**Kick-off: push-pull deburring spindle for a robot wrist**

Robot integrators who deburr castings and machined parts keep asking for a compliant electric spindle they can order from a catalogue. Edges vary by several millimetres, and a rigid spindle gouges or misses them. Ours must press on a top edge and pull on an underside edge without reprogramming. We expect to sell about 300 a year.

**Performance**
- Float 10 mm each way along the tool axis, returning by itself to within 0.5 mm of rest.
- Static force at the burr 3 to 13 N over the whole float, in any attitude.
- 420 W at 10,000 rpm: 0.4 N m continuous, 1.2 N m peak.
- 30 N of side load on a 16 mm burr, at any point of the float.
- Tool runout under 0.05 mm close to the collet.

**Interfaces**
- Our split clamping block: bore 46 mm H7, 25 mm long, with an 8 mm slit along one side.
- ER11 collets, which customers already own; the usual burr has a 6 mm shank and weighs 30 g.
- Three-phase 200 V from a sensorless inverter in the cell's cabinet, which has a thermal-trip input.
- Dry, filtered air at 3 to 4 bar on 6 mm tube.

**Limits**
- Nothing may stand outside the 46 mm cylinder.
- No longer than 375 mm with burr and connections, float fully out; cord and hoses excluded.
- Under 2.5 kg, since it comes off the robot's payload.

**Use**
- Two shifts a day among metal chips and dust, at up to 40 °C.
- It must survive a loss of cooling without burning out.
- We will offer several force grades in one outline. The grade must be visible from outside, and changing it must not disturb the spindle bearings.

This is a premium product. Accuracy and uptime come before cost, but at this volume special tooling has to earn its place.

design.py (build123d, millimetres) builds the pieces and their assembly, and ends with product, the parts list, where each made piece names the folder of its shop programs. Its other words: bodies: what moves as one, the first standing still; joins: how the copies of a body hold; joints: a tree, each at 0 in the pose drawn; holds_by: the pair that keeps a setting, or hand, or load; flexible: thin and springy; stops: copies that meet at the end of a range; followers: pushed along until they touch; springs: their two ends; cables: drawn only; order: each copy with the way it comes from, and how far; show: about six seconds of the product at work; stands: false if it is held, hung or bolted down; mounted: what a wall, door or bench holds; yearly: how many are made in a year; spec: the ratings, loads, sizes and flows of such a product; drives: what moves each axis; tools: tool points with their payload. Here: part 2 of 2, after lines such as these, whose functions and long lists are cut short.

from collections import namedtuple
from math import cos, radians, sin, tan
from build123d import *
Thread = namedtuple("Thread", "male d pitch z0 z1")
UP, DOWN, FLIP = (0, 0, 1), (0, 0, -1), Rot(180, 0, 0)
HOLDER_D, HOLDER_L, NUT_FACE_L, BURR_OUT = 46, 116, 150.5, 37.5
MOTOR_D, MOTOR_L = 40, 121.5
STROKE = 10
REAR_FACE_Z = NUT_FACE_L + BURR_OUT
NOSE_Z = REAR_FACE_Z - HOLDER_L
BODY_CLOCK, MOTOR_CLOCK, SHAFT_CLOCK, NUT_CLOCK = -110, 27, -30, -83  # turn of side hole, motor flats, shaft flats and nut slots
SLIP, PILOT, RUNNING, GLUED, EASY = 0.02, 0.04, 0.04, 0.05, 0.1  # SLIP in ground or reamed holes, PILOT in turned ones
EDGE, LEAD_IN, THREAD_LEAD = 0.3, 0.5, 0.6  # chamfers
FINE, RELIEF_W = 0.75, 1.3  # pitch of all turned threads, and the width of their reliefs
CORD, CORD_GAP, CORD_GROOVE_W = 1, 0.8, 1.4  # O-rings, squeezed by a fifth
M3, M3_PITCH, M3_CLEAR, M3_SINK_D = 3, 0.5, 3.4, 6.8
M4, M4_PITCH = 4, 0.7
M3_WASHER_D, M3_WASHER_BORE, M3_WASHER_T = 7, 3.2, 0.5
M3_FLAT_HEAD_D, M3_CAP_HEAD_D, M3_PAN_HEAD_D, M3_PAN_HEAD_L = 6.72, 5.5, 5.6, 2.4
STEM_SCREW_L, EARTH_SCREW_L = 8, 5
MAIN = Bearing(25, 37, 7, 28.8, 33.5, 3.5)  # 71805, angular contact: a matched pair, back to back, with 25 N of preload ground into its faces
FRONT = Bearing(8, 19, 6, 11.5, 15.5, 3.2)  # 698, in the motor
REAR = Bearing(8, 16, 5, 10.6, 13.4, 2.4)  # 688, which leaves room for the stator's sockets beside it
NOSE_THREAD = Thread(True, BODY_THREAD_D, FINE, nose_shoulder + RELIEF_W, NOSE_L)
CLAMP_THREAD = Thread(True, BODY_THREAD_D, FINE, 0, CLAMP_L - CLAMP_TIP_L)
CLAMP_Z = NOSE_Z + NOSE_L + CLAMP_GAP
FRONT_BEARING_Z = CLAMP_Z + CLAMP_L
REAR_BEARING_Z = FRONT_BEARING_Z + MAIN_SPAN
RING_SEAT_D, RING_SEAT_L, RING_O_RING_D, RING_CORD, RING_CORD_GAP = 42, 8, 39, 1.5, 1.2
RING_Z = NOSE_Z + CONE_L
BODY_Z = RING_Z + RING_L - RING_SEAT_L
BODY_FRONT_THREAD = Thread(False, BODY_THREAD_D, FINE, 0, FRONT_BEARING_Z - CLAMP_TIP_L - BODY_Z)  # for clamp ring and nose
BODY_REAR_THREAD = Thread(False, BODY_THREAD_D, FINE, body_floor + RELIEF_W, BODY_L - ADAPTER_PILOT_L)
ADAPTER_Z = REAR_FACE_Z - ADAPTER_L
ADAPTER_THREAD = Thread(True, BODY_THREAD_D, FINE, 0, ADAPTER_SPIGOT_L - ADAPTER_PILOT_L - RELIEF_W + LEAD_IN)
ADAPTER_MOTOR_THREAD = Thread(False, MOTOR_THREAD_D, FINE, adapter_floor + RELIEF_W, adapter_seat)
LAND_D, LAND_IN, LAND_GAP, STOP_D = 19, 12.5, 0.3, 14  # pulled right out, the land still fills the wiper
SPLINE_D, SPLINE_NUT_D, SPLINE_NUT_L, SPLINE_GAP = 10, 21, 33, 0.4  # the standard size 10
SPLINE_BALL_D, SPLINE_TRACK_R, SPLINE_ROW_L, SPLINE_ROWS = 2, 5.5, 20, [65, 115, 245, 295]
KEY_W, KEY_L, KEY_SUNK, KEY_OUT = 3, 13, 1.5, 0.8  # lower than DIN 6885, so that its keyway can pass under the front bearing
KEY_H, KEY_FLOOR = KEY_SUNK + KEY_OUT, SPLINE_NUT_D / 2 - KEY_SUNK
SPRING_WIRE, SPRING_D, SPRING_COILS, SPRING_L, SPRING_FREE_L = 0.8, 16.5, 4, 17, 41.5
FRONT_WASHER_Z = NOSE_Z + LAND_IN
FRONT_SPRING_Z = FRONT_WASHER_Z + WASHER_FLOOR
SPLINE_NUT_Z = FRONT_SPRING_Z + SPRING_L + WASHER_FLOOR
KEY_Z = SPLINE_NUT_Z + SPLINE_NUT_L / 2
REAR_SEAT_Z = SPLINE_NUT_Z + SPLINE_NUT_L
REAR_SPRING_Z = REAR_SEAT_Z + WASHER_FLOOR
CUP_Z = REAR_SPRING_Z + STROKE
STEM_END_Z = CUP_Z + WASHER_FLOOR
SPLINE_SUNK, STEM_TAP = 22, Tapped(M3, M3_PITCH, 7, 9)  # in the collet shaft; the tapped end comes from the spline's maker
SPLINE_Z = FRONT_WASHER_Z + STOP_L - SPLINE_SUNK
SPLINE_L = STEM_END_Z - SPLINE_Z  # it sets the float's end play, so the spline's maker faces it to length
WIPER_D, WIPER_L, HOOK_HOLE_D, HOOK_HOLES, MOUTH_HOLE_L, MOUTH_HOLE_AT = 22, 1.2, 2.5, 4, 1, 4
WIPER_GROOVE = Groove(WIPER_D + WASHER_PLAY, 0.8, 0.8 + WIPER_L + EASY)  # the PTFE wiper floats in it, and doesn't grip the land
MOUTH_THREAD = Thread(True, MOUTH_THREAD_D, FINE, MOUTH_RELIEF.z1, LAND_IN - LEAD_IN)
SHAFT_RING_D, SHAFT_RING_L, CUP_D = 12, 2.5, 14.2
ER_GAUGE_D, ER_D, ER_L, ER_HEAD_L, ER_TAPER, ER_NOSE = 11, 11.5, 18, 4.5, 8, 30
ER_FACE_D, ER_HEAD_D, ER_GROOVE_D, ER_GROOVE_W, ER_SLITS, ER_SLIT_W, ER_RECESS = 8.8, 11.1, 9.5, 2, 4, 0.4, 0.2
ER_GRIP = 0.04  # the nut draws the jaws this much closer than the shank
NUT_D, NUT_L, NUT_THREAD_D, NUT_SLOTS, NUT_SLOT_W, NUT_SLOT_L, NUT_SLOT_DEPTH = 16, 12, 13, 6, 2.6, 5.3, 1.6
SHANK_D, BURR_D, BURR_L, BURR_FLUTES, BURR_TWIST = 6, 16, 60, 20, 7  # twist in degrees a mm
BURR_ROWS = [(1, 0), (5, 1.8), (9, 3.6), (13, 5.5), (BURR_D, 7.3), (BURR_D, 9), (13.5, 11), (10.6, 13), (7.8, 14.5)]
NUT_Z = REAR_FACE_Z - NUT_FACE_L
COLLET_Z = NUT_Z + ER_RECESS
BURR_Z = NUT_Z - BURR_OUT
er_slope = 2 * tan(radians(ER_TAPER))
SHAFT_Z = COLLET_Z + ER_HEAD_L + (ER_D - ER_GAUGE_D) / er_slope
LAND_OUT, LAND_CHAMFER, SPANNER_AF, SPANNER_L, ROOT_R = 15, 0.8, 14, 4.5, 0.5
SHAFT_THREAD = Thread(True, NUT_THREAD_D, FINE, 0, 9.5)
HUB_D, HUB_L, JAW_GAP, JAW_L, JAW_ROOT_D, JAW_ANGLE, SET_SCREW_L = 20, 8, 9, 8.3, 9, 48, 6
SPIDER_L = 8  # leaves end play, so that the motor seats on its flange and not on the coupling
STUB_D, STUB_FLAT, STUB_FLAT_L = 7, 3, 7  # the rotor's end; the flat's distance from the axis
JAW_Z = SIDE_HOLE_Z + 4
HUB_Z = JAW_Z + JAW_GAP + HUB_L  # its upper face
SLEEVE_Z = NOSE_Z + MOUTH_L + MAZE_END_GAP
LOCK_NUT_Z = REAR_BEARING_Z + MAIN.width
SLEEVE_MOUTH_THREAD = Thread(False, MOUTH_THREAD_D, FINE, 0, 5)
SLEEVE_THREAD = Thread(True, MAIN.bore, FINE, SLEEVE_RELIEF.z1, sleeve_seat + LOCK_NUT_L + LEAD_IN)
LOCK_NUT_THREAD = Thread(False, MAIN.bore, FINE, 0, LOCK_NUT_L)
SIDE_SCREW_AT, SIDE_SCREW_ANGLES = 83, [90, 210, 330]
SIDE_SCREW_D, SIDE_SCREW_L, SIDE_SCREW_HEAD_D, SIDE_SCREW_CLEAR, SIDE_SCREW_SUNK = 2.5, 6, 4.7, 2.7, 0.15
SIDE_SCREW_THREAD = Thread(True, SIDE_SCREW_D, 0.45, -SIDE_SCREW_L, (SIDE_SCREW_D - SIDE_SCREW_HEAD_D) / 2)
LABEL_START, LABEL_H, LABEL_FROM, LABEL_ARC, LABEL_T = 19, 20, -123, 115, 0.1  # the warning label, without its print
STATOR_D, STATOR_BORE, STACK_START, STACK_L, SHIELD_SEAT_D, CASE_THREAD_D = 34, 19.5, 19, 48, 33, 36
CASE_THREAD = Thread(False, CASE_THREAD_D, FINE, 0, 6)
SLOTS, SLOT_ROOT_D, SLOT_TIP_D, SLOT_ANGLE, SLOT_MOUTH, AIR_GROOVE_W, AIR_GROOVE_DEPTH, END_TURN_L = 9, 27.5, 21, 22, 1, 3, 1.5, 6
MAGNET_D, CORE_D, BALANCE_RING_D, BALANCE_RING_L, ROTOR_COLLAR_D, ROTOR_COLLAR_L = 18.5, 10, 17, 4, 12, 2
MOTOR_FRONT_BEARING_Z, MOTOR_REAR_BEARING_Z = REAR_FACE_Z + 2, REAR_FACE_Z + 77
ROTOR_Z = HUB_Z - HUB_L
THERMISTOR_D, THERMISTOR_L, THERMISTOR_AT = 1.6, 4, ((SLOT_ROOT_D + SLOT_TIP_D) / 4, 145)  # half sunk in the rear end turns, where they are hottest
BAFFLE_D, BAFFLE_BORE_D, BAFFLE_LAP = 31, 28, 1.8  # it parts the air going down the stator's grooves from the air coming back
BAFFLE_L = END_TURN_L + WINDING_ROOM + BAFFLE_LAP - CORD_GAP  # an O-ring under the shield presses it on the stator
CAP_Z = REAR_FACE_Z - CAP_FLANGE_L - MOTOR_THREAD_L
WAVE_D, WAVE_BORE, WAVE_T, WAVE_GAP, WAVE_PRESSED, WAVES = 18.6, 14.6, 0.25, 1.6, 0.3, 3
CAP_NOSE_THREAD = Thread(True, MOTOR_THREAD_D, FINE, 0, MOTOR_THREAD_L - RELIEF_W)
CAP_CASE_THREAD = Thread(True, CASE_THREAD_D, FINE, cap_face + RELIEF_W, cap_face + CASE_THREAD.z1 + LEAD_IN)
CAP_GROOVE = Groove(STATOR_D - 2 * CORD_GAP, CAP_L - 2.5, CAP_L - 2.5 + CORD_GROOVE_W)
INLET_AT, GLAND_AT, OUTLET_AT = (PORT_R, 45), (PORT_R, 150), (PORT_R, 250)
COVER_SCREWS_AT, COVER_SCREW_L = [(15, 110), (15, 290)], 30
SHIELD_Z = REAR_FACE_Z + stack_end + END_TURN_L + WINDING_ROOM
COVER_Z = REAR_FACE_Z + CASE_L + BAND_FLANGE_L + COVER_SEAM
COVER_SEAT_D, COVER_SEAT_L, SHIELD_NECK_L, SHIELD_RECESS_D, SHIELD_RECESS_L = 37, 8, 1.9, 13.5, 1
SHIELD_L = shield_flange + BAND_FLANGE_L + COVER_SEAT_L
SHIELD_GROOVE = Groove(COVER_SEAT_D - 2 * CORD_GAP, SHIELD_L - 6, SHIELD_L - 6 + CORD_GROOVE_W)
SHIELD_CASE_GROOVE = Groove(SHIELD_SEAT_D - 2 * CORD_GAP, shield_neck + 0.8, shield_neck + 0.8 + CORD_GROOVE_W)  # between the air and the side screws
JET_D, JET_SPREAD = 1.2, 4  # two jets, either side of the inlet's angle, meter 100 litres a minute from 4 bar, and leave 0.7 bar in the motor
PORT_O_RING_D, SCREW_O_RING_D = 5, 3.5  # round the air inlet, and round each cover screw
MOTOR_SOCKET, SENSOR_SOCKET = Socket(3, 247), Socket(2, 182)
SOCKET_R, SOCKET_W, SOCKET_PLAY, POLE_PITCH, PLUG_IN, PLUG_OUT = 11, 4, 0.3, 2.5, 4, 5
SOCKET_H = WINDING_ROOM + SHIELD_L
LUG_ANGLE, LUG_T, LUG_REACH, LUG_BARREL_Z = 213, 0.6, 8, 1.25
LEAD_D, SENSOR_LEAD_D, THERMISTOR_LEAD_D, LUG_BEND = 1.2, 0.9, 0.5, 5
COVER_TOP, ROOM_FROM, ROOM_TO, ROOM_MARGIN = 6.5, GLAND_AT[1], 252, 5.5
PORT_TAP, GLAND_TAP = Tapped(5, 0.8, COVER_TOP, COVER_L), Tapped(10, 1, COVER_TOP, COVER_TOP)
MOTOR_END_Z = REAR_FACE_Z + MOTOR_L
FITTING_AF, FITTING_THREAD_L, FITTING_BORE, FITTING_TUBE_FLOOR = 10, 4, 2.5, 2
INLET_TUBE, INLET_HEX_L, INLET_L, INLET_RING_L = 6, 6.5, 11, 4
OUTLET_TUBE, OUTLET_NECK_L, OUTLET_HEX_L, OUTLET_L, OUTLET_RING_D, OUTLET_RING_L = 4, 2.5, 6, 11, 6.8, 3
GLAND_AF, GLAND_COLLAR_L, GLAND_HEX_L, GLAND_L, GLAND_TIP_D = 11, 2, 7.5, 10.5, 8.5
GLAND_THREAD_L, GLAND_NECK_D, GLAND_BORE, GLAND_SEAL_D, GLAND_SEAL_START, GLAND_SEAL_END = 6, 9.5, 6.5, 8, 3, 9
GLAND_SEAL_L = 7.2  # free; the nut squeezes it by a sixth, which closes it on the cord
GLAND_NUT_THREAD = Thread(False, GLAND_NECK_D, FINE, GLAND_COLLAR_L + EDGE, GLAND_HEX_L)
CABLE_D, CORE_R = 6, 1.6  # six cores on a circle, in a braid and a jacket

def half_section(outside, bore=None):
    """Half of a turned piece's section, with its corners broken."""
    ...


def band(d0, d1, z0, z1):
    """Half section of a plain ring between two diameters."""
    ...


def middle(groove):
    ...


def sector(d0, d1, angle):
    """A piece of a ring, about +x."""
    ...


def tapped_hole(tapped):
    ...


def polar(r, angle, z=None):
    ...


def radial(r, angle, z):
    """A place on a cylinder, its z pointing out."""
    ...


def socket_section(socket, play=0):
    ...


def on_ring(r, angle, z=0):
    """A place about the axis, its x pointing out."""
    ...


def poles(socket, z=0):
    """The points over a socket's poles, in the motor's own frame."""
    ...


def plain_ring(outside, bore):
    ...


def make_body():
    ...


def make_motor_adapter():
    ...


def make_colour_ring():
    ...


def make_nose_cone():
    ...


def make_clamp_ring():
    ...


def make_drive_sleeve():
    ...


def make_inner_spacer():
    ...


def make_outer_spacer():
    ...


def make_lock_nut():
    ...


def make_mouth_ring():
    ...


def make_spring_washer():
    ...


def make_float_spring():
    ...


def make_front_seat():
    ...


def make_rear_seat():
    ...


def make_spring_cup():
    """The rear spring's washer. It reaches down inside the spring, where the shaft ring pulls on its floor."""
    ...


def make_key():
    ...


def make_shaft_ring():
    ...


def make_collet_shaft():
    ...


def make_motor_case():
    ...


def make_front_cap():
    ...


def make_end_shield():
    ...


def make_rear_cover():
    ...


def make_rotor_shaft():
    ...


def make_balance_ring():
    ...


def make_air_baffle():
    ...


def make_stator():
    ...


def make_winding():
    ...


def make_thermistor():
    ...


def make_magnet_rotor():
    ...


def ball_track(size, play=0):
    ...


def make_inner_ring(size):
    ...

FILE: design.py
def make_outer_ring(size):
    # With its shields, which lie a little below its faces, its row of balls as one ring, and both shoulders full
    gap, low, high = size.inner_ring + 0.4, EDGE, size.width - EDGE
    bore = [(size.outer_ring, 0), (size.outer_ring, low), (gap, low), (gap, high), (size.outer_ring, high), (size.outer_ring, size.width)]
    with BuildPart() as ring:
        revolve(half_section([(size.outside, 0, EDGE), (size.outside, size.width, EDGE)], bore), Axis.Z)
        revolve(ball_track(size), Axis.Z)
    return ring.part


def make_wave_washer():
    # It is 2.2 high when free, and presses with 22 N at under 1000 MPa; drawn only a little into its seats
    rise = (WAVE_GAP + WAVE_PRESSED - WAVE_T) / 2
    rims = [Edge.make_spline([Vector(polar(d / 2, a, rise * cos(radians(WAVES * a)) - WAVE_T / 2)) for a in range(0, 360, 15)], periodic=True) for d in (WAVE_BORE, WAVE_D)]
    with BuildPart() as washer:
        add(Solid.extrude(Face.make_surface_from_curves(*rims), (0, 0, WAVE_T)))
    return washer.part


def make_o_ring(bore, cord=CORD):
    with BuildPart() as ring:
        Torus((bore + cord) / 2, cord / 2)
    return ring.part


def make_wiper():
    return plain_ring([(WIPER_D, 0), (WIPER_D, WIPER_L)], [(LAND_D, 0), (LAND_D, WIPER_L, EDGE)])


def ball_rows(play=0):
    with BuildSketch() as rows:
        with Locations(*[polar(SPLINE_TRACK_R, angle) for angle in SPLINE_ROWS]):
            Circle(SPLINE_BALL_D / 2 + play)
    return rows.sketch


def make_spline_shaft():
    with BuildPart() as shaft:
        revolve(half_section([(SPLINE_D, 0, ROOT_R + EDGE), (SPLINE_D, SPLINE_L, EDGE)]), Axis.Z)
        extrude(ball_rows(SLIP / 2), amount=SPLINE_L, mode=Mode.SUBTRACT)
        with Locations((0, 0, SPLINE_L)):
            add(tapped_hole(STEM_TAP), mode=Mode.SUBTRACT)
    return shaft.part


def make_spline_nut():
    # Each of its four circuits of recirculating balls is drawn as one rod, without the preload
    with BuildPart() as nut:
        revolve(half_section([(SPLINE_NUT_D, z, LEAD_IN) for z in (0, SPLINE_NUT_L)], [(SPLINE_D + SPLINE_GAP, z) for z in (0, SPLINE_NUT_L)]), Axis.Z)
        extrude(Pos(0, 0, SPLINE_NUT_L / 2) * ball_rows(), amount=SPLINE_ROW_L / 2, both=True)
        with BuildSketch(Plane.YZ.offset(KEY_FLOOR)):
            with Locations((0, SPLINE_NUT_L / 2)):
                SlotOverall(KEY_L, KEY_W, rotation=90)
        extrude(amount=KEY_H, mode=Mode.SUBTRACT)
    return nut.part


def socket_screw(profile, key, depth):
    with BuildPart() as screw:
        revolve(half_section(profile), Axis.Z)
        with BuildSketch(Plane.XY.offset(profile[-1][1])):
            RegularPolygon(key / 2, 6, major_radius=False)
        extrude(amount=-depth, mode=Mode.SUBTRACT)
    return screw.part


def cross_screw(profile, width, depth):
    top = profile[-1][1]
    with BuildPart() as screw:
        revolve(half_section(profile), Axis.Z)
        for plane in (Plane.XZ, Plane.YZ):
            with BuildSketch(plane):
                Polygon((-width / 2, top), (-width / 6, top - depth), (width / 6, top - depth), (width / 2, top), align=None)
            extrude(amount=0.3, both=True, mode=Mode.SUBTRACT)
    return screw.part


def make_set_screw():
    return socket_screw([(M4, -SET_SCREW_L, LEAD_IN), (M4, 0)], key=2, depth=2.3)


def make_stem_screw():
    return socket_screw([(M3, -STEM_SCREW_L, EDGE), (M3, (M3 - M3_FLAT_HEAD_D) / 2), (M3_FLAT_HEAD_D, 0)], key=2, depth=1.3)


def make_cover_screw():
    return socket_screw([(M3, -COVER_SCREW_L, EDGE), (M3, 0), (M3_CAP_HEAD_D, 0), (M3_CAP_HEAD_D, M3, EDGE)], key=2.5, depth=1.65)


def make_earth_screw():
    return cross_screw([(M3, -EARTH_SCREW_L, EDGE), (M3, 0), (M3_PAN_HEAD_D, 0), (M3_PAN_HEAD_D, M3_PAN_HEAD_L, -1.2)], width=3, depth=1.5)


def make_side_screw():
    return cross_screw([(SIDE_SCREW_D, -SIDE_SCREW_L, EDGE), (SIDE_SCREW_D, SIDE_SCREW_THREAD.z1), (SIDE_SCREW_HEAD_D, 0)], width=2.9, depth=1.4)


def make_coupling_hub():
    with BuildPart() as hub:
        revolve(half_section([(HUB_D, 0, EDGE), (HUB_D, HUB_L)], [(STUB_D, 0, EDGE), (STUB_D, HUB_L)]), Axis.Z)
        with BuildSketch(Plane.XY.offset(HUB_L)):
            with PolarLocations(0, 2):
                add(sector(JAW_ROOT_D, HUB_D, JAW_ANGLE))
        extrude(amount=JAW_L)
        chamfer(hub.edges().group_by(Axis.Z)[-1].filter_by(GeomType.LINE), LEAD_IN)
        with Locations(radial(HUB_D / 2, 0, HUB_L / 2)):
            Hole(M4 / 2, HUB_D / 2)
    return hub.part


def make_spider():
    with BuildPart() as spider:
        with BuildSketch():
            Circle(HUB_D / 2 - 0.2)
            with PolarLocations(0, 4):
                add(sector(JAW_ROOT_D, HUB_D, JAW_ANGLE), mode=Mode.SUBTRACT)
            Circle(2, mode=Mode.SUBTRACT)
        extrude(amount=SPIDER_L)
    return spider.part


def make_collet():
    cone_l = (ER_HEAD_D - ER_FACE_D) / 2 / tan(radians(ER_NOSE))
    groove = ER_HEAD_L - ER_GROOVE_W
    outside = [
        (ER_FACE_D, 0), (ER_HEAD_D, cone_l), (ER_HEAD_D, groove), (ER_GROOVE_D, groove), (ER_GROOVE_D, ER_HEAD_L), (ER_D, ER_HEAD_L),
        (ER_D - er_slope * (ER_L - ER_HEAD_L), ER_L)]
    with BuildPart() as collet:
        revolve(half_section(outside, [(SHANK_D - ER_GRIP, 0, EDGE), (SHANK_D - ER_GRIP, ER_L)]), Axis.Z)
        for start, turn in ((-3, 0), (3, 180 / ER_SLITS)):  # slit from each end in turn
            with Locations((0, 0, start)), PolarLocations(ER_D / 2, ER_SLITS, start_angle=turn):
                Box(ER_D / 2 + 1, ER_SLIT_W, ER_L, align=(Align.CENTER, Align.CENTER, Align.MIN), mode=Mode.SUBTRACT)
    return collet.part


def make_collet_nut():
    slope, room, lip = 2 * tan(radians(ER_NOSE)), ER_HEAD_D + 0.2, ER_HEAD_D - 0.6
    mouth = ER_FACE_D - slope * ER_RECESS
    lip_start, lip_end = ER_HEAD_L - ER_GROOVE_W + 2 * ER_RECESS, ER_HEAD_L
    bore = [
        (mouth, 0), (room, (room - mouth) / slope), (room, lip_start), (lip, lip_start), (lip, lip_start + 0.6), (room, lip_end),
        (NUT_THREAD_D, lip_end), (NUT_THREAD_D, NUT_L, 0.2)]
    with BuildPart() as slot:
        with BuildSketch(Plane.XZ):
            Polygon((-NUT_SLOT_DEPTH, 0), (1, 0), (1, NUT_SLOT_L), (-0.5, NUT_SLOT_L), align=None)
        extrude(amount=NUT_SLOT_W / 2, both=True)
    with BuildPart() as nut:
        revolve(half_section([(NUT_D, 0, LEAD_IN), (NUT_D, NUT_L, LEAD_IN)], bore), Axis.Z)
        with PolarLocations(NUT_D / 2, NUT_SLOTS):
            add(slot.part, mode=Mode.SUBTRACT)
    return nut.part


def make_burr():
    """A double cone that cuts on both faces, with spiral flutes."""
    step = 360 / BURR_FLUTES
    with BuildPart() as burr:
        for d, z in BURR_ROWS:
            with BuildSketch(Plane.XY.offset(z)):
                teeth = [polar(d / 2 * height, k * step + behind + z * BURR_TWIST) for k in range(BURR_FLUTES) for height, behind in ((0.87, 0), (1, 2))]
                Polygon(*teeth, align=None)
        loft(ruled=True)
        revolve(half_section([(SHANK_D, BURR_ROWS[-1][1]), (SHANK_D, BURR_L, LEAD_IN)]), Axis.Z)
    return burr.part


def hexagon_fitting(profile, bore, across_flats, hexagon):
    """A turned body with six flats between the two heights of hexagon."""
    with BuildPart() as fitting:
        revolve(half_section(profile, bore), Axis.Z)
        with BuildSketch(Plane.XY.offset(hexagon[0])):
            Circle(across_flats)
            RegularPolygon(across_flats / 2, 6, major_radius=False, mode=Mode.SUBTRACT)
        extrude(amount=hexagon[1] - hexagon[0], mode=Mode.SUBTRACT)
    return fitting.part


def release_stem(tube):
    """The part of a release ring that is caught in its fitting."""
    return [(tube + 2.2, -3), (tube + 2.2, -2), (tube + 1.5, -2)]


def fitting_bore(tube, length):
    way = [(FITTING_BORE, -FITTING_THREAD_L), (FITTING_BORE, FITTING_TUBE_FLOOR), (tube, FITTING_TUBE_FLOOR), (tube, length - 3)]
    return way + [(d, length + z) for d, z in release_stem(tube)] + [(tube + 1.5, length)]


def make_inlet_fitting():
    corners, round_d = 1.14 * FITTING_AF, FITTING_AF - 0.2
    profile = [(PORT_TAP.d, -FITTING_THREAD_L, LEAD_IN), (PORT_TAP.d, 0), (corners, 0, LEAD_IN), (corners, INLET_HEX_L, LEAD_IN), (round_d, INLET_HEX_L), (round_d, INLET_L, EDGE)]
    return hexagon_fitting(profile, fitting_bore(INLET_TUBE, INLET_L), FITTING_AF, (0, INLET_HEX_L))


def make_inlet_ring():
    stem, d = INLET_TUBE + 1.5, FITTING_AF
    return plain_ring(
        [*release_stem(INLET_TUBE), (stem, 0), (d - 0.4, 0), (d - 0.4, 1.5), (stem, 1.5), (stem, 2.5), (d, 2.5), (d, INLET_RING_L, -LEAD_IN)],
        [(INLET_TUBE, -3), (INLET_TUBE, INLET_RING_L, EDGE)])


def make_outlet_fitting():
    corners, neck, hex_end = 1.1 * FITTING_AF, 8, OUTLET_NECK_L + OUTLET_HEX_L
    profile = [
        (PORT_TAP.d, -FITTING_THREAD_L, LEAD_IN), (PORT_TAP.d, 0), (neck, 0), (neck, OUTLET_NECK_L), (corners, OUTLET_NECK_L, EDGE), (corners, hex_end - 1),
        (FITTING_AF - 0.6, hex_end + 1), (OUTLET_RING_D + 0.6, OUTLET_L)]
    return hexagon_fitting(profile, fitting_bore(OUTLET_TUBE, OUTLET_L), FITTING_AF - 0.4, (OUTLET_NECK_L, hex_end + 1))


def make_outlet_ring():
    stem = OUTLET_TUBE + 1.5
    return plain_ring(
        [*release_stem(OUTLET_TUBE), (stem, 0.8), (OUTLET_RING_D, 0.8), (OUTLET_RING_D, OUTLET_RING_L, -LEAD_IN)],
        [(OUTLET_TUBE, -3), (OUTLET_TUBE, OUTLET_RING_L, EDGE)])


def make_gland():
    corners, d = 1.12 * GLAND_AF, GLAND_TAP.d
    profile = [(d, -GLAND_THREAD_L, LEAD_IN), (d, 0), (corners, 0, EDGE), (corners, GLAND_COLLAR_L), (GLAND_NECK_D, GLAND_COLLAR_L), (GLAND_NECK_D, GLAND_HEX_L)]
    bore = [(GLAND_BORE, -GLAND_THREAD_L, EDGE), (GLAND_BORE, GLAND_SEAL_START), (GLAND_SEAL_D, GLAND_SEAL_START), (GLAND_SEAL_D, GLAND_HEX_L)]
    return hexagon_fitting(profile, bore, GLAND_AF, (0, GLAND_COLLAR_L))


def make_gland_nut():
    corners, start = 1.12 * GLAND_AF, GLAND_NUT_THREAD.z0
    bore = [(GLAND_NECK_D, start), (GLAND_NECK_D, GLAND_HEX_L + EDGE), (GLAND_SEAL_D, GLAND_SEAL_END), (GLAND_BORE, GLAND_SEAL_END), (GLAND_BORE, GLAND_L, EDGE)]
    return hexagon_fitting([(corners, start), (corners, GLAND_HEX_L), (GLAND_TIP_D, GLAND_L)], bore, GLAND_AF, (start, GLAND_L))


def make_gland_seal():
    """It seals the cord and takes its pull."""
    return plain_ring(*[[(d, -GLAND_SEAL_L / 2), (d, GLAND_SEAL_L / 2)] for d in (GLAND_SEAL_D, CABLE_D)])


def plug_nose(socket):
    """The poles in a row, one corner cut off as the key."""
    with BuildSketch() as nose:
        Rectangle(SOCKET_W / 2, socket.poles * POLE_PITCH - 1)
        chamfer(nose.vertices().sort_by_distance((SOCKET_W, SOCKET_H, 0))[0], 0.7)
    return nose.sketch


def make_socket(socket):
    with BuildPart() as post:
        extrude(socket_section(socket), amount=SOCKET_H)
        chamfer(post.edges().group_by(Axis.Z)[-1], LEAD_IN)
        extrude(Pos(0, 0, SOCKET_H) * plug_nose(socket), amount=-PLUG_IN, mode=Mode.SUBTRACT)
    return post.part


def make_plug(socket):
    with BuildPart() as plug:
        extrude(socket_section(socket), amount=PLUG_OUT)
        extrude(plug_nose(socket), amount=-PLUG_IN)
    return plug.part


def make_earth_lug():
    with BuildPart() as lug:
        with BuildSketch():
            Circle(3)
            Rectangle(LUG_REACH, 2.4, align=(Align.MIN, Align.CENTER))
            Circle(1.6, mode=Mode.SUBTRACT)
        extrude(amount=LUG_T)
        with BuildSketch(Plane.YZ.offset(LUG_REACH)):
            with Locations((0, LUG_BARREL_Z)):
                Circle(1.1)
                Circle(LEAD_D / 2, mode=Mode.SUBTRACT)
        extrude(amount=-3.5)
    return lug.part


def make_earth_washer():
    return plain_ring([(M3_WASHER_D, 0), (M3_WASHER_D, M3_WASHER_T)], [(M3_WASHER_BORE, 0), (M3_WASHER_BORE, M3_WASHER_T)])


def make_label():
    with BuildPart() as label:
        revolve(band(MOTOR_D, MOTOR_D + 2 * LABEL_T, 0, LABEL_H), Axis.Z, LABEL_ARC)
    return label.part


# ---------------------------------------------------------------- Assembly


def at(z, clock=0):
    return Location((0, 0, z), (0, 0, clock))


def on_motor(r, angle, z, turn=0):
    return Location(polar(r, angle + MOTOR_CLOCK, z), (0, 0, angle + MOTOR_CLOCK + turn))


SHIELD_TOP_Z = SHIELD_Z + SHIELD_L
STACK_Z = REAR_FACE_Z + STACK_START
END_TURN_Z = STACK_Z + STACK_L + END_TURN_L

if __name__ == "__main__":
    main_inner, main_outer = make_inner_ring(MAIN), make_outer_ring(MAIN)
    spring, balance_ring = make_float_spring(), make_balance_ring()
    cover_screw, side_screw = make_cover_screw(), make_side_screw()
    screw_o_ring = make_o_ring(SCREW_O_RING_D)
    assembly = Compound(children=[
        at(BODY_Z, BODY_CLOCK) * make_body(),  # Body-1
        at(ADAPTER_Z) * make_motor_adapter(),  # Motor adapter-1
        at(RING_Z) * make_colour_ring(),  # Colour ring-1
        at(BODY_Z - RING_CORD_GAP / 2) * make_o_ring(RING_O_RING_D, RING_CORD),  # Nose O-ring-1
        at(NOSE_Z) * make_nose_cone(),  # Nose cone-1
        at(CLAMP_Z) * make_clamp_ring(),  # Clamp ring-1
        *[at(z) * main_outer for z in (FRONT_BEARING_Z, REAR_BEARING_Z)],  # Main bearing outer ring
        *[at(z) * main_inner for z in (FRONT_BEARING_Z, REAR_BEARING_Z)],  # Main bearing inner ring
        at(FRONT_BEARING_Z + MAIN.width) * make_outer_spacer(),  # Outer spacer-1
        at(FRONT_BEARING_Z + MAIN.width) * make_inner_spacer(),  # Inner spacer-1
        at(LOCK_NUT_Z) * make_lock_nut(),  # Lock nut-1
        at(SLEEVE_Z, BODY_CLOCK) * make_drive_sleeve(),  # Drive sleeve-1
        at(NOSE_Z) * make_mouth_ring(),  # Mouth ring-1
        at(NOSE_Z + WIPER_GROOVE.z0) * make_wiper(),  # Wiper-1
        at(FRONT_WASHER_Z) * make_spring_washer(),  # Spring washer-1
        *[at(z) * spring for z in (FRONT_SPRING_Z, REAR_SPRING_Z)],  # Float spring
        at(SPLINE_NUT_Z) * FLIP * make_front_seat(),  # Front seat-1
        at(SPLINE_NUT_Z, BODY_CLOCK) * make_spline_nut(),  # Spline nut-1
        radial(KEY_FLOOR, BODY_CLOCK, KEY_Z) * make_key(),  # Key-1
        at(REAR_SEAT_Z) * make_rear_seat(),  # Rear seat-1
        at(CUP_Z) * make_spring_cup(),  # Spring cup-1
        at(SHAFT_Z, SHAFT_CLOCK) * make_collet_shaft(),  # Collet shaft-1
        at(SPLINE_Z, BODY_CLOCK) * make_spline_shaft(),  # Spline shaft-1
        at(STEM_END_Z) * make_shaft_ring(),  # Shaft ring-1
        at(STEM_END_Z + SHAFT_RING_L - (M3_SINK_D - M3_FLAT_HEAD_D) / 2) * make_stem_screw(),  # Stem screw-1
        at(COLLET_Z) * make_collet(),  # Collet-1
        at(NUT_Z, NUT_CLOCK) * make_collet_nut(),  # Collet nut-1
        at(BURR_Z) * make_burr(),  # Burr-1
        at(HUB_Z, BODY_CLOCK) * FLIP * make_coupling_hub(),  # Coupling hub-1
        at(JAW_Z + (JAW_GAP - SPIDER_L) / 2, BODY_CLOCK) * make_spider(),  # Coupling spider-1
        radial(STUB_FLAT + SET_SCREW_L, BODY_CLOCK, HUB_Z - HUB_L / 2) * make_set_screw(),  # Set screw-1
        at(REAR_FACE_Z, MOTOR_CLOCK) * make_motor_case(),  # Motor case-1
        at(REAR_FACE_Z + LABEL_START, MOTOR_CLOCK + LABEL_FROM) * make_label(),  # Label-1
        at(CAP_Z) * make_front_cap(),  # Front cap-1
        at(CAP_Z + middle(CAP_GROOVE)) * make_o_ring(STATOR_D - 2 * CORD),  # Cap O-ring-1
        at(MOTOR_FRONT_BEARING_Z - WAVE_GAP / 2) * make_wave_washer(),  # Wave washer-1
        at(STACK_Z, MOTOR_CLOCK) * make_stator(),  # Stator-1
        at(STACK_Z, MOTOR_CLOCK) * make_winding(),  # Winding-1
        on_motor(*THERMISTOR_AT, END_TURN_Z) * make_thermistor(),  # Thermistor-1
        at(STACK_Z + STACK_L) * make_air_baffle(),  # Air baffle-1
        at(STACK_Z + STACK_L + BAFFLE_L + CORD_GAP / 2) * make_o_ring(BAFFLE_BORE_D),  # Baffle O-ring-1
        at(ROTOR_Z, BODY_CLOCK) * make_rotor_shaft(),  # Rotor shaft-1
        at(STACK_Z) * make_magnet_rotor(),  # Magnet rotor-1
        *[at(z) * balance_ring for z in (STACK_Z - BALANCE_RING_L, STACK_Z + STACK_L)],  # Balance ring
        at(MOTOR_FRONT_BEARING_Z) * make_outer_ring(FRONT),  # Motor bearing outer ring-1
        at(MOTOR_FRONT_BEARING_Z) * make_inner_ring(FRONT),  # Motor bearing inner ring-1
        at(MOTOR_REAR_BEARING_Z) * make_outer_ring(REAR),  # Shield bearing outer ring-1
        at(MOTOR_REAR_BEARING_Z) * make_inner_ring(REAR),  # Shield bearing inner ring-1
        at(SHIELD_Z, MOTOR_CLOCK) * make_end_shield(),  # End shield-1
        *[radial(MOTOR_D / 2 - SIDE_SCREW_SUNK, MOTOR_CLOCK + angle, REAR_FACE_Z + SIDE_SCREW_AT) * Rot(0, 0, 30) * side_screw for angle in SIDE_SCREW_ANGLES],  # Side screw
        at(SHIELD_Z + middle(SHIELD_CASE_GROOVE)) * make_o_ring(SHIELD_SEAT_D - 2 * CORD),  # Shield O-ring-1
        at(SHIELD_Z + middle(SHIELD_GROOVE)) * make_o_ring(COVER_SEAT_D - 2 * CORD),  # Cover O-ring-1
        on_motor(*INLET_AT, SHIELD_TOP_Z - CORD_GAP / 2) * make_o_ring(PORT_O_RING_D),  # Port O-ring-1
        on_motor(SOCKET_R, MOTOR_SOCKET.angle, END_TURN_Z) * make_socket(MOTOR_SOCKET),  # Motor socket-1
        on_motor(SOCKET_R, MOTOR_SOCKET.angle, SHIELD_TOP_Z) * make_plug(MOTOR_SOCKET),  # Motor plug-1
        on_motor(SOCKET_R, SENSOR_SOCKET.angle, END_TURN_Z) * make_socket(SENSOR_SOCKET),  # Sensor socket-1
        on_motor(SOCKET_R, SENSOR_SOCKET.angle, SHIELD_TOP_Z) * make_plug(SENSOR_SOCKET),  # Sensor plug-1
        on_motor(0, LUG_ANGLE, SHIELD_TOP_Z) * make_earth_lug(),  # Earth lug-1
        at(SHIELD_TOP_Z + LUG_T) * make_earth_washer(),  # Earth washer-1
        at(SHIELD_TOP_Z + LUG_T + M3_WASHER_T) * make_earth_screw(),  # Earth screw-1
        at(COVER_Z, MOTOR_CLOCK) * make_rear_cover(),  # Rear cover-1
        *[on_motor(*place, SHIELD_TOP_Z + CORD_GAP / 2) * screw_o_ring for place in COVER_SCREWS_AT],  # Screw O-ring
        *[on_motor(*place, MOTOR_END_Z) * cover_screw for place in COVER_SCREWS_AT],  # Cover screw
        on_motor(*INLET_AT, MOTOR_END_Z) * make_inlet_fitting(),  # Air inlet fitting-1
        on_motor(*INLET_AT, MOTOR_END_Z + INLET_L) * make_inlet_ring(),  # Inlet release ring-1
        on_motor(*OUTLET_AT, MOTOR_END_Z, 10) * make_outlet_fitting(),  # Air outlet fitting-1
        on_motor(*OUTLET_AT, MOTOR_END_Z + OUTLET_L) * make_outlet_ring(),  # Outlet release ring-1
        on_motor(*GLAND_AT, MOTOR_END_Z) * make_gland(),  # Cable gland-1
        on_motor(*GLAND_AT, MOTOR_END_Z + (GLAND_SEAL_START + GLAND_SEAL_END) / 2) * make_gland_seal(),  # Gland seal-1
        on_motor(*GLAND_AT, MOTOR_END_Z) * make_gland_nut(),  # Gland nut-1
    ])


# ---------------------------------------------------------------- Product


def made(folder, material, finish, *threads):
    return {"folder": folder, "material": material, "finish": finish, **({"threads": [listed(thread) for thread in threads]} if threads else {})}


def bought(name, material, finish, grams, *threads):
    return {"bought": name, "material": material, "finish": finish, "grams": grams, **({"threads": [listed(thread) for thread in threads]} if threads else {})}


def listed(thread):
    return {"male": thread.male, "d": thread.d, "pitch": thread.pitch, "from": [0, 0, thread.z0], "to": [0, 0, thread.z1]}


def put(*names, way=UP, travel=60):
    return {"put": list(names), "from": list(way), "travel": travel}


def copies(name, count):
    return [f"{name}-{k + 1}" for k in range(count)]


def outward(angle):
    return polar(1, angle, 0)


def lead(colour, points, d=LEAD_D):
    return {"d": d, "finish": f"{colour} plastic", "through": [["housing", list(point), list(way)] for point, way in points]}


def in_cable(z, r=0, angle=0):
    """A point in the cord, about its own axis."""
    return (on_motor(*GLAND_AT, z) * Pos(polar(r, angle))).position

def core_way(angle, end):
    """From the end of the cord's jacket, across the wiring room and down to a point."""
    start = in_cable(MOTOR_END_Z - COVER_TOP, CORE_R, angle)
    across, fall = Vector(end.X - start.X, end.Y - start.Y), start.Z - end.Z
    return [(start, DOWN), ((start + end) / 2, (across * 2 + Vector(DOWN) * max(fall - across.length, 0)).normalized()), (end, DOWN)]


def plug_leads(socket, cores, d):
    ends = [(at(0, MOTOR_CLOCK) * Pos(point)).position for point in poles(socket, SHIELD_TOP_Z + PLUG_OUT)]
    return [lead(colour, core_way(angle, end), d) for (colour, angle), end in zip(cores, ends)]


def earth_lead(angle):
    lug = on_motor(0, LUG_ANGLE, SHIELD_TOP_Z + LUG_BARREL_Z)
    turn, barrel = (lug * Pos(LUG_REACH + LUG_BEND, 0, LUG_BEND)).position, (lug * Pos(LUG_REACH, 0, 0)).position
    return lead("green", [*core_way(angle, turn), (barrel, -lug.x_axis.direction)])


def thermistor_lead(side):
    bead, socket = on_motor(*THERMISTOR_AT, END_TURN_Z + THERMISTOR_LEAD_D), on_motor(SOCKET_R, SENSOR_SOCKET.angle, END_TURN_Z + THERMISTOR_LEAD_D)
    start = (bead * Pos(side * THERMISTOR_LEAD_D / 2, THERMISTOR_L / 2)).position
    end = (socket * Pos(on_ring(SOCKET_W / 2, side * 15 - 60).position) * Pos(0, -POLE_PITCH / 2)).position
    return lead("yellow", [(point, (end - start).normalized()) for point in (start, end)], THERMISTOR_LEAD_D)


STEEL, TOUGH_STEEL, STAINLESS = "steel C45", "alloy steel 42CrMo4", "stainless steel 303"
MOTOR_KIT = "frameless brushless motor 34 x 48, three-phase 200 V 420 W, 10000 rpm, 0.4 N m rated with air, 1.2 N m at 4.6 A peak, potted, with PTC thermistor 130 C and keyed, latching connectors 250 V 8 A"
MAIN_PAIR = "angular contact ball bearing 71805, 25 x 37 x 7, 15 degrees, greased, with non-contact seals, matched back to back for light preload"
# Its own seals are left off, for their drag; it is packed with high-speed grease, which its circuits hold.
SPLINE = "ball spline size 10, rolling, nut 21 x 33 with keyway, light preload, 3.9 N m, static moment 15.7 N m, shaft 10 h7, 77.9 to 78 long, with one end tapped"
HUB, SPIDER = "jaw coupling hub, size 20, bore 7", "jaw coupling spider, size 20, 92 Shore A, 3 N m"
GLAND = "EMC cable gland M10 x 1 for 5 to 6.5 mm cord, IP68"
INLET, OUTLET = "push-in air fitting M5 for 6 mm tube", "push-in air fitting M5 for 4 mm tube"
FITTING_THREAD = Thread(True, PORT_TAP.d, PORT_TAP.pitch, -FITTING_THREAD_L, 0)

product = {
    "name": "Push-pull deburring spindle for a robot wrist",
    "yearly": 300,
    "pieces": {
        "Body": made("body", STEEL, "blackened steel", BODY_FRONT_THREAD, BODY_REAR_THREAD),
        "Motor adapter": made("motor_adapter", STEEL, "#4b4d4f phosphated steel", ADAPTER_THREAD, ADAPTER_MOTOR_THREAD),
        "Colour ring": made("colour_ring", "aluminium 6061-T6", "#c8bc32 anodised aluminium"),
        "Nose cone": made("nose_cone", STEEL, "blackened steel", NOSE_THREAD),
        "Clamp ring": made("clamp_ring", STEEL, "blackened steel", CLAMP_THREAD),
        "Drive sleeve": made("drive_sleeve", TOUGH_STEEL, "blackened steel", SLEEVE_THREAD, SLEEVE_MOUTH_THREAD),
        "Inner spacer": made("inner_spacer", STEEL, "steel"),
        "Outer spacer": made("outer_spacer", STEEL, "steel"),
        "Lock nut": made("lock_nut", STEEL, "blackened steel", LOCK_NUT_THREAD),
        "Mouth ring": made("mouth_ring", TOUGH_STEEL, "blackened steel", MOUTH_THREAD),
        "Front seat": made("front_seat", TOUGH_STEEL, "blackened steel"),
        "Rear seat": made("rear_seat", TOUGH_STEEL, "blackened steel"),
        "Key": made("key", STEEL, "steel"),
        "Spring cup": made("spring_cup", TOUGH_STEEL, "blackened steel"),
        "Spring washer": made("spring_washer", TOUGH_STEEL, "blackened steel"),
        "Float spring": made("float_spring", "spring steel", "steel"),
        "Collet shaft": made("collet_shaft", "case-hardening steel 16MnCr5", "#a39a92 steel", SHAFT_THREAD),
        "Shaft ring": made("shaft_ring", TOUGH_STEEL, "blackened steel"),
        "Motor case": made("motor_case", STAINLESS, "stainless steel", CASE_THREAD),
        "Front cap": made("front_cap", STAINLESS, "stainless steel", CAP_NOSE_THREAD, CAP_CASE_THREAD),
        "End shield": made("end_shield", STAINLESS, "stainless steel"),
        "Rear cover": made("rear_cover", STAINLESS, "stainless steel"),
        "Rotor shaft": made("rotor_shaft", TOUGH_STEEL, "steel"),
        "Balance ring": made("balance_ring", "brass C360", "brass"),
        "Air baffle": made("air_baffle", "phenolic laminate", "brown plastic"),
        "Stator": bought(MOTOR_KIT, "electrical steel", "steel", 155),
        "Winding": bought(MOTOR_KIT, "copper", "copper", 55),
        "Magnet rotor": bought(MOTOR_KIT, "magnets in a stainless sleeve", "stainless steel", 68),
        "Thermistor": bought(MOTOR_KIT, "ceramic in a PTFE sleeve", "yellow plastic", 0.03),
        "Main bearing inner ring": bought(MAIN_PAIR, "bearing steel 100Cr6", "steel", 8),
        "Main bearing outer ring": bought(MAIN_PAIR, "bearing steel 100Cr6", "steel", 14),
        "Motor bearing inner ring": {"bought": "BEARING 698"},
        "Motor bearing outer ring": {"bought": "BEARING 698"},
        "Shield bearing inner ring": {"bought": "BEARING 688"},
        "Shield bearing outer ring": {"bought": "BEARING 688"},
        "Wave washer": {**bought("bearing preload wave washer 14.6 x 18.6 x 0.25, free height 2.2, working height 1.6", "spring steel", "steel", 0.2), "flexible": True},
        "Spline nut": bought(SPLINE, "bearing steel 100Cr6", "steel", 54),
        "Spline shaft": bought(SPLINE, "hardened shaft steel", "steel", 46, Thread(False, STEM_TAP.d, STEM_TAP.pitch, SPLINE_L - STEM_TAP.depth, SPLINE_L)),
        "Wiper": {**bought("PTFE scraper ring 19 x 22 x 1.2", "PTFE", "dark grey plastic", 0.3), "flexible": True},  # it is folded into its groove
        "Nose O-ring": {"bought": "ORING 39x1.5"},
        "Cap O-ring": {"bought": "ORING 32x1", "material": "rubber FKM"},
        "Cover O-ring": {"bought": "ORING 35x1", "material": "rubber FKM"},
        "Baffle O-ring": {"bought": "ORING 28x1", "material": "rubber FKM"},
        "Shield O-ring": {"bought": "ORING 31x1", "material": "rubber FKM"},
        "Screw O-ring": {"bought": "ORING 3.5x1", "material": "rubber FKM"},
        "Port O-ring": {"bought": "ORING 5x1", "material": "rubber FKM"},
        "Coupling hub": {
            **bought(HUB, "aluminium", "aluminium", 8),
            "threads": [{"male": False, "d": M4, "pitch": M4_PITCH, "from": [HUB_D / 2, 0, HUB_L / 2], "to": [STUB_D / 2, 0, HUB_L / 2]}]},
        "Coupling spider": bought(SPIDER, "TPU", "red plastic", 1.5),
        "Set screw": {"bought": "ISO4026 M4x6"},
        "Stem screw": {"bought": "ISO10642 M3x8"},
        "Cover screw": {"bought": "ISO4762 M3x30", "finish": "stainless steel"},
        "Earth washer": {"bought": "DIN137 M3"},
        "Earth screw": {"bought": "ISO7045 M3x5"},
        "Side screw": bought("countersunk cross-recess screw M2.5 x 6, ISO 7046", "stainless steel 304", "stainless steel", 0.3, SIDE_SCREW_THREAD),
        "Collet": bought("ER11 spring collet for 6 mm, DIN 6499", "spring steel", "steel", 5),
        "Collet nut": bought("ER11 mini nut M13 x 0.75", "steel", "blackened steel", 7, Thread(False, NUT_THREAD_D, FINE, ER_HEAD_L, NUT_L)),
        "Burr": bought("carbide double-cone burr 16 mm, 6 mm shank", "carbide", "steel", 26),
        "Air inlet fitting": bought(INLET, "brass", "brass", 5, FITTING_THREAD),
        "Inlet release ring": bought(INLET, "acetal (POM)", "white plastic", 0.3),
        "Air outlet fitting": bought(OUTLET, "brass", "nickel", 6, FITTING_THREAD),
        "Outlet release ring": bought(OUTLET, "acetal (POM)", "black plastic", 0.1),
        "Cable gland": bought(GLAND, "brass", "nickel", 4, Thread(True, GLAND_TAP.d, GLAND_TAP.pitch, -GLAND_THREAD_L, 0), GLAND_NUT_THREAD._replace(male=True)),
        "Gland seal": bought(GLAND, "rubber FKM", "black rubber", 0.3),
        "Gland nut": bought(GLAND, "brass", "nickel", 2, GLAND_NUT_THREAD),
        "Motor socket": bought(MOTOR_KIT, "PBT-GF30 V0", "black plastic", 1.5),
        "Motor plug": bought(MOTOR_KIT, "PA6 V0", "white plastic", 0.4),
        "Sensor socket": bought(MOTOR_KIT, "PBT-GF30 V0", "black plastic", 1),
        "Sensor plug": bought(MOTOR_KIT, "PA6 V0", "white plastic", 0.3),
        "Earth lug": bought("crimp ring terminal M3", "copper", "tin", 0.3),
        "Label": bought("self-adhesive polyester label 40 x 20", "PET", "#b4b2ac plastic", 0.1),
    },
    "bodies": {
        "housing": ["Body-1"],
        "spindle": [  # rotor and sleeve each run in their own bearings, and the coupling's spider gives a little between them
            "Drive sleeve-1", "Inner spacer-1", "Lock nut-1", *copies("Main bearing inner ring", 2),
            "Mouth ring-1", "Wiper-1", "Front seat-1", "Spline nut-1", "Key-1", "Rear seat-1",
            "Coupling hub-1", "Coupling spider-1", "Set screw-1",
            "Rotor shaft-1", "Magnet rotor-1", *copies("Balance ring", 2), "Motor bearing inner ring-1", "Shield bearing inner ring-1"],
        "shaft": ["Collet shaft-1", "Spline shaft-1", "Shaft ring-1", "Stem screw-1", "Collet-1", "Collet nut-1", "Burr-1"],
        # Only one end of each spring goes with its washer, and the washers turn with the sleeve by friction alone
        "front washer": ["Spring washer-1", "Float spring-1"],
        "rear washer": ["Spring cup-1", "Float spring-2"],
    },
    "joins": [
        *[[ring, "Drive sleeve-1", "press"] for ring in copies("Main bearing inner ring", 2)],
        *[[ring, "Rotor shaft-1", "press"] for ring in ("Motor bearing inner ring-1", "Shield bearing inner ring-1")],
        ["Spline shaft-1", "Collet shaft-1", "press"],  # it alone drives and retains the collet shaft
        ["Key-1", "Spline nut-1", "press"],
        # Heat-cured epoxy, good for 150 C
        *[[part, "Rotor shaft-1", "glue"] for part in ["Magnet rotor-1", *copies("Balance ring", 2)]],
        ["Stator-1", "Motor case-1", "glue"],
        # Strong thread locker, so that these stay tight when the motor is unscrewed
        ["Front cap-1", "Motor case-1", "glue"],
        ["Motor adapter-1", "Body-1", "glue"],
        # Removable thread locker: these come undone with their tool, the nose with a strap wrench. On the three ports it is the seal too.
        ["Front cap-1", "Motor adapter-1", "glue"],
        ["Nose cone-1", "Body-1", "glue"],
        ["Clamp ring-1", "Body-1", "glue"],
        ["Lock nut-1", "Drive sleeve-1", "glue"],
        ["Mouth ring-1", "Drive sleeve-1", "glue"],
        ["Stem screw-1", "Spline shaft-1", "glue"],
        ["Set screw-1", "Coupling hub-1", "glue"],
        *[[screw, "End shield-1", "glue"] for screw in copies("Side screw", 3) + copies("Cover screw", 2)],
        *[[port, "Rear cover-1", "glue"] for port in ("Air inlet fitting-1", "Air outlet fitting-1", "Cable gland-1")],
        ["Label-1", "Motor case-1", "glue"],  # its own adhesive
        ["Collet-1", "Collet nut-1", "snap"],
        ["Collet-1", "Burr-1", "clamp"],  # the nut closes the slit collet by drawing it into the taper, with no screw across a slit
    ],
    "joints": [
        {"name": "spindle", "type": "hinge", "on": "housing", "moves": "spindle", "at": [0, 0, FRONT_BEARING_Z], "axis": [0, 0, -1]},
        # The work moves the float; the two springs bring it back through their washers, and hold it centred against its weight
        {"name": "float", "type": "slide", "on": "spindle", "moves": "shaft", "at": [0, 0, KEY_Z], "axis": [0, 0, 1], "range": [-STROKE, STROKE], "holds_by": "load"},
        {"name": "front washer", "type": "slide", "on": "spindle", "moves": "front washer", "at": [0, 0, FRONT_WASHER_Z], "axis": [0, 0, 1], "range": [0, STROKE]},
        {"name": "rear washer", "type": "slide", "on": "spindle", "moves": "rear washer", "at": [0, 0, STEM_END_Z], "axis": [0, 0, 1], "range": [-STROKE, 0]},
    ],
    "stops": [
        {"joint": "float", "at": STROKE, "between": ["Collet shaft-1", "Front seat-1"]},
        {"joint": "float", "at": -STROKE, "between": ["Shaft ring-1", "Spring cup-1"]},  # the cup's floor is then caught between ring and seat
        {"joint": "rear washer", "at": -STROKE, "between": ["Spring cup-1", "Rear seat-1"]},
    ],
    "followers": [
        {"joint": "front washer", "between": ["Spring washer-1", "Collet shaft-1"], "toward": -1},
        {"joint": "rear washer", "between": ["Spring cup-1", "Shaft ring-1"], "toward": 1},
    ],
    "springs": [
        {"copy": "Float spring-1", "from": ["front washer", [0, 0, FRONT_SPRING_Z]], "to": ["spindle", [0, 0, FRONT_SPRING_Z + SPRING_L]]},
        {"copy": "Float spring-2", "from": ["spindle", [0, 0, REAR_SPRING_Z]], "to": ["rear washer", [0, 0, REAR_SPRING_Z + SPRING_L]]},
    ],
    "drives": [{"joint": "spindle", "by": ["Stator-1", "Magnet rotor-1"], "rated": 0.4, "peak": 1.2, "speed": 60000, "brake": False}],
    "tools": [{"on": "Burr-1", "at": [0, 0, BURR_Z], "payload_kg": 0.03}],
    # One rail: three phases, 0 to 200 V, 1.6 A rated and 4.6 A peak, from a sensorless inverter in the cell's cabinet, which is left out.
    # Supply: a fixed 5 m cord, 4 x 0.34 + 2 x 0.14 mm2, 300 V, good for 7 A, whose keyed plug goes into that cabinet; it is drawn as far as the gland's mouth
    # The gland seals the cord, takes its pull and earths its braid. With the gland's nut loose the cover slides back along the cord, and bares plugs and earth screw.
    # Motor: U, V and W run from the cord to the three-pole plug, whose socket stands on the winding.
    # Thermistor: two cores run from the inverter's PTC input to the two-pole plug. It stops the motor at 130 C, also if the jets or the outlet are blocked.
    # Earth: from the cord to a screw of its own on the end shield, which is screwed metal to metal to case and cover.
    # In the cabinet: a 6 A breaker with earth-leakage trip, the inverter's overload trip set to 1.6 A, and for the air a dryer, a 5 micron filter and a pressure switch.
    # The unit has no brake, encoder, fan or board. The cell's stop button and the pressure switch cut the inverter's torque-off inputs.
    "cables": [
        lead("black", [(in_cable(z), DOWN) for z in (MOTOR_END_Z + GLAND_L + 1, MOTOR_END_Z - COVER_TOP)], CABLE_D),
        *plug_leads(MOTOR_SOCKET, [("red", 90), ("white", 150), ("black", 210)], LEAD_D),
        *plug_leads(SENSOR_SOCKET, [("yellow", 330), ("yellow", 270)], SENSOR_LEAD_D),
        earth_lead(30), *[thermistor_lead(side) for side in (-1, 1)]],
    "order": [
        {"group": "slide", "steps": [
            {"put": ["Collet shaft-1"]}, put("Spring washer-1"), put("Float spring-1"), put("Front seat-1"), put("Spline shaft-1", "Spline nut-1"),
            put("Key-1", way=outward(BODY_CLOCK), travel=15), put("Rear seat-1"), put("Float spring-2"), put("Spring cup-1"), put("Shaft ring-1"), put("Stem screw-1")]},
        {"group": "mouth", "steps": [{"put": ["Mouth ring-1"]}, put("Wiper-1", way=DOWN)]},
        {"group": "cartridge", "steps": [
            {"put": ["Drive sleeve-1"]}, put("Main bearing inner ring-1", "Main bearing outer ring-1", travel=75), put("Inner spacer-1", travel=70), put("Outer spacer-1", travel=70),
            put("Main bearing inner ring-2", "Main bearing outer ring-2"), put("Lock nut-1"), put("Coupling spider-1"),
            put("@slide", way=DOWN, travel=85), put("@mouth", way=DOWN, travel=65)]},
        {"group": "rotor", "steps": [
            {"put": ["Rotor shaft-1"]}, put("Balance ring-1", travel=75), put("Magnet rotor-1", travel=75), put("Balance ring-2"),
            put("Motor bearing inner ring-1", "Motor bearing outer ring-1", way=DOWN), put("Shield bearing inner ring-1", "Shield bearing outer ring-1")]},
        {"group": "shield", "steps": [
            {"put": ["End shield-1"]}, put("Shield O-ring-1", way=DOWN), put("Baffle O-ring-1", way=DOWN), put("Cover O-ring-1"), put("Port O-ring-1")]},
        {"group": "cap", "steps": [{"put": ["Front cap-1"]}, put("Cap O-ring-1"), put("Wave washer-1")]},
        {"group": "cover", "steps": [
            {"put": ["Rear cover-1"]}, put("Cable gland-1", "Gland seal-1", "Gland nut-1"),
            put("Air inlet fitting-1", "Inlet release ring-1"), put("Air outlet fitting-1", "Outlet release ring-1"), put(*copies("Screw O-ring", 2), way=DOWN)]},
        {"group": "motor", "steps": [
            {"put": ["Motor case-1"]}, put("Stator-1", "Winding-1", "Thermistor-1", "Motor socket-1", "Sensor socket-1", way=DOWN, travel=105),
            put("Air baffle-1"), put("@shield"),  # a screw plug in the case holds the stator on its shoulder, against the baffle's O-ring, until the side screws are in and its epoxy is cured
            *[put(f"Side screw-{k + 1}", way=outward(MOTOR_CLOCK + angle), travel=15) for k, angle in enumerate(SIDE_SCREW_ANGLES)],
            put("@rotor", way=DOWN, travel=95), put("@cap", way=DOWN),
            put("Motor plug-1", "Sensor plug-1"),  # plugs and lug are crimped on the cord, which already runs through the cover
            put("Earth lug-1"), put("Earth washer-1"), put("Earth screw-1"), put("@cover"), put(*copies("Cover screw", 2)),
            put("Label-1", way=outward(MOTOR_CLOCK + LABEL_FROM + LABEL_ARC / 2), travel=20),
            put("Coupling hub-1", way=DOWN), put("Set screw-1", way=outward(BODY_CLOCK), travel=20)]},
        {"group": "chuck", "steps": [{"put": ["Collet nut-1"]}, put("Collet-1", travel=20)]},
        {"put": ["Body-1"]}, put("@cartridge", way=DOWN, travel=90), put("Clamp ring-1", way=DOWN, travel=70), put("Nose O-ring-1", way=DOWN), put("Colour ring-1", way=DOWN, travel=70),
        put("Nose cone-1", way=DOWN, travel=70), put("Motor adapter-1"), put("@motor"),
        put("@chuck", way=DOWN, travel=25), put("Burr-1", way=DOWN, travel=30),
    ],
    "show": [
        {"move": {"spindle": 360}, "seconds": 1, "steady": True},
        {"move": {"spindle": 900, "float": STROKE}, "seconds": 1.5, "steady": True},
        {"move": {"spindle": 1260, "float": 0}, "seconds": 1, "steady": True},
        {"move": {"spindle": 1800, "float": -STROKE}, "seconds": 1.5, "steady": True},
        {"move": {"spindle": 2160, "float": 0}, "seconds": 1, "steady": True},
    ],
    "stands": False,
    "mounted": ["Body-1"],  # in a clamping block on the robot's wrist, which is sold apart
    "spec": {
        "size": [HOLDER_D, HOLDER_D, None], "grams": 2100, "volts": 200, "watts": 420,
        "loads": [
            {"joint": "spindle", "newton_metres": 1.2},
            {"on": "Burr-1", "newtons": 30, "way": [1, 0, 0], "at": [0, 0, BURR_Z + BURR_D / 2]}],
        "flows": [{
            "of": "air", "bar": 4, "bore": JET_D,  # the jets are meant to be the narrowest place
            "in": list(on_motor(*INLET_AT, MOTOR_END_Z + INLET_L).position), "out": list(on_motor(*OUTLET_AT, MOTOR_END_Z + OUTLET_L).position)}],
    },
}
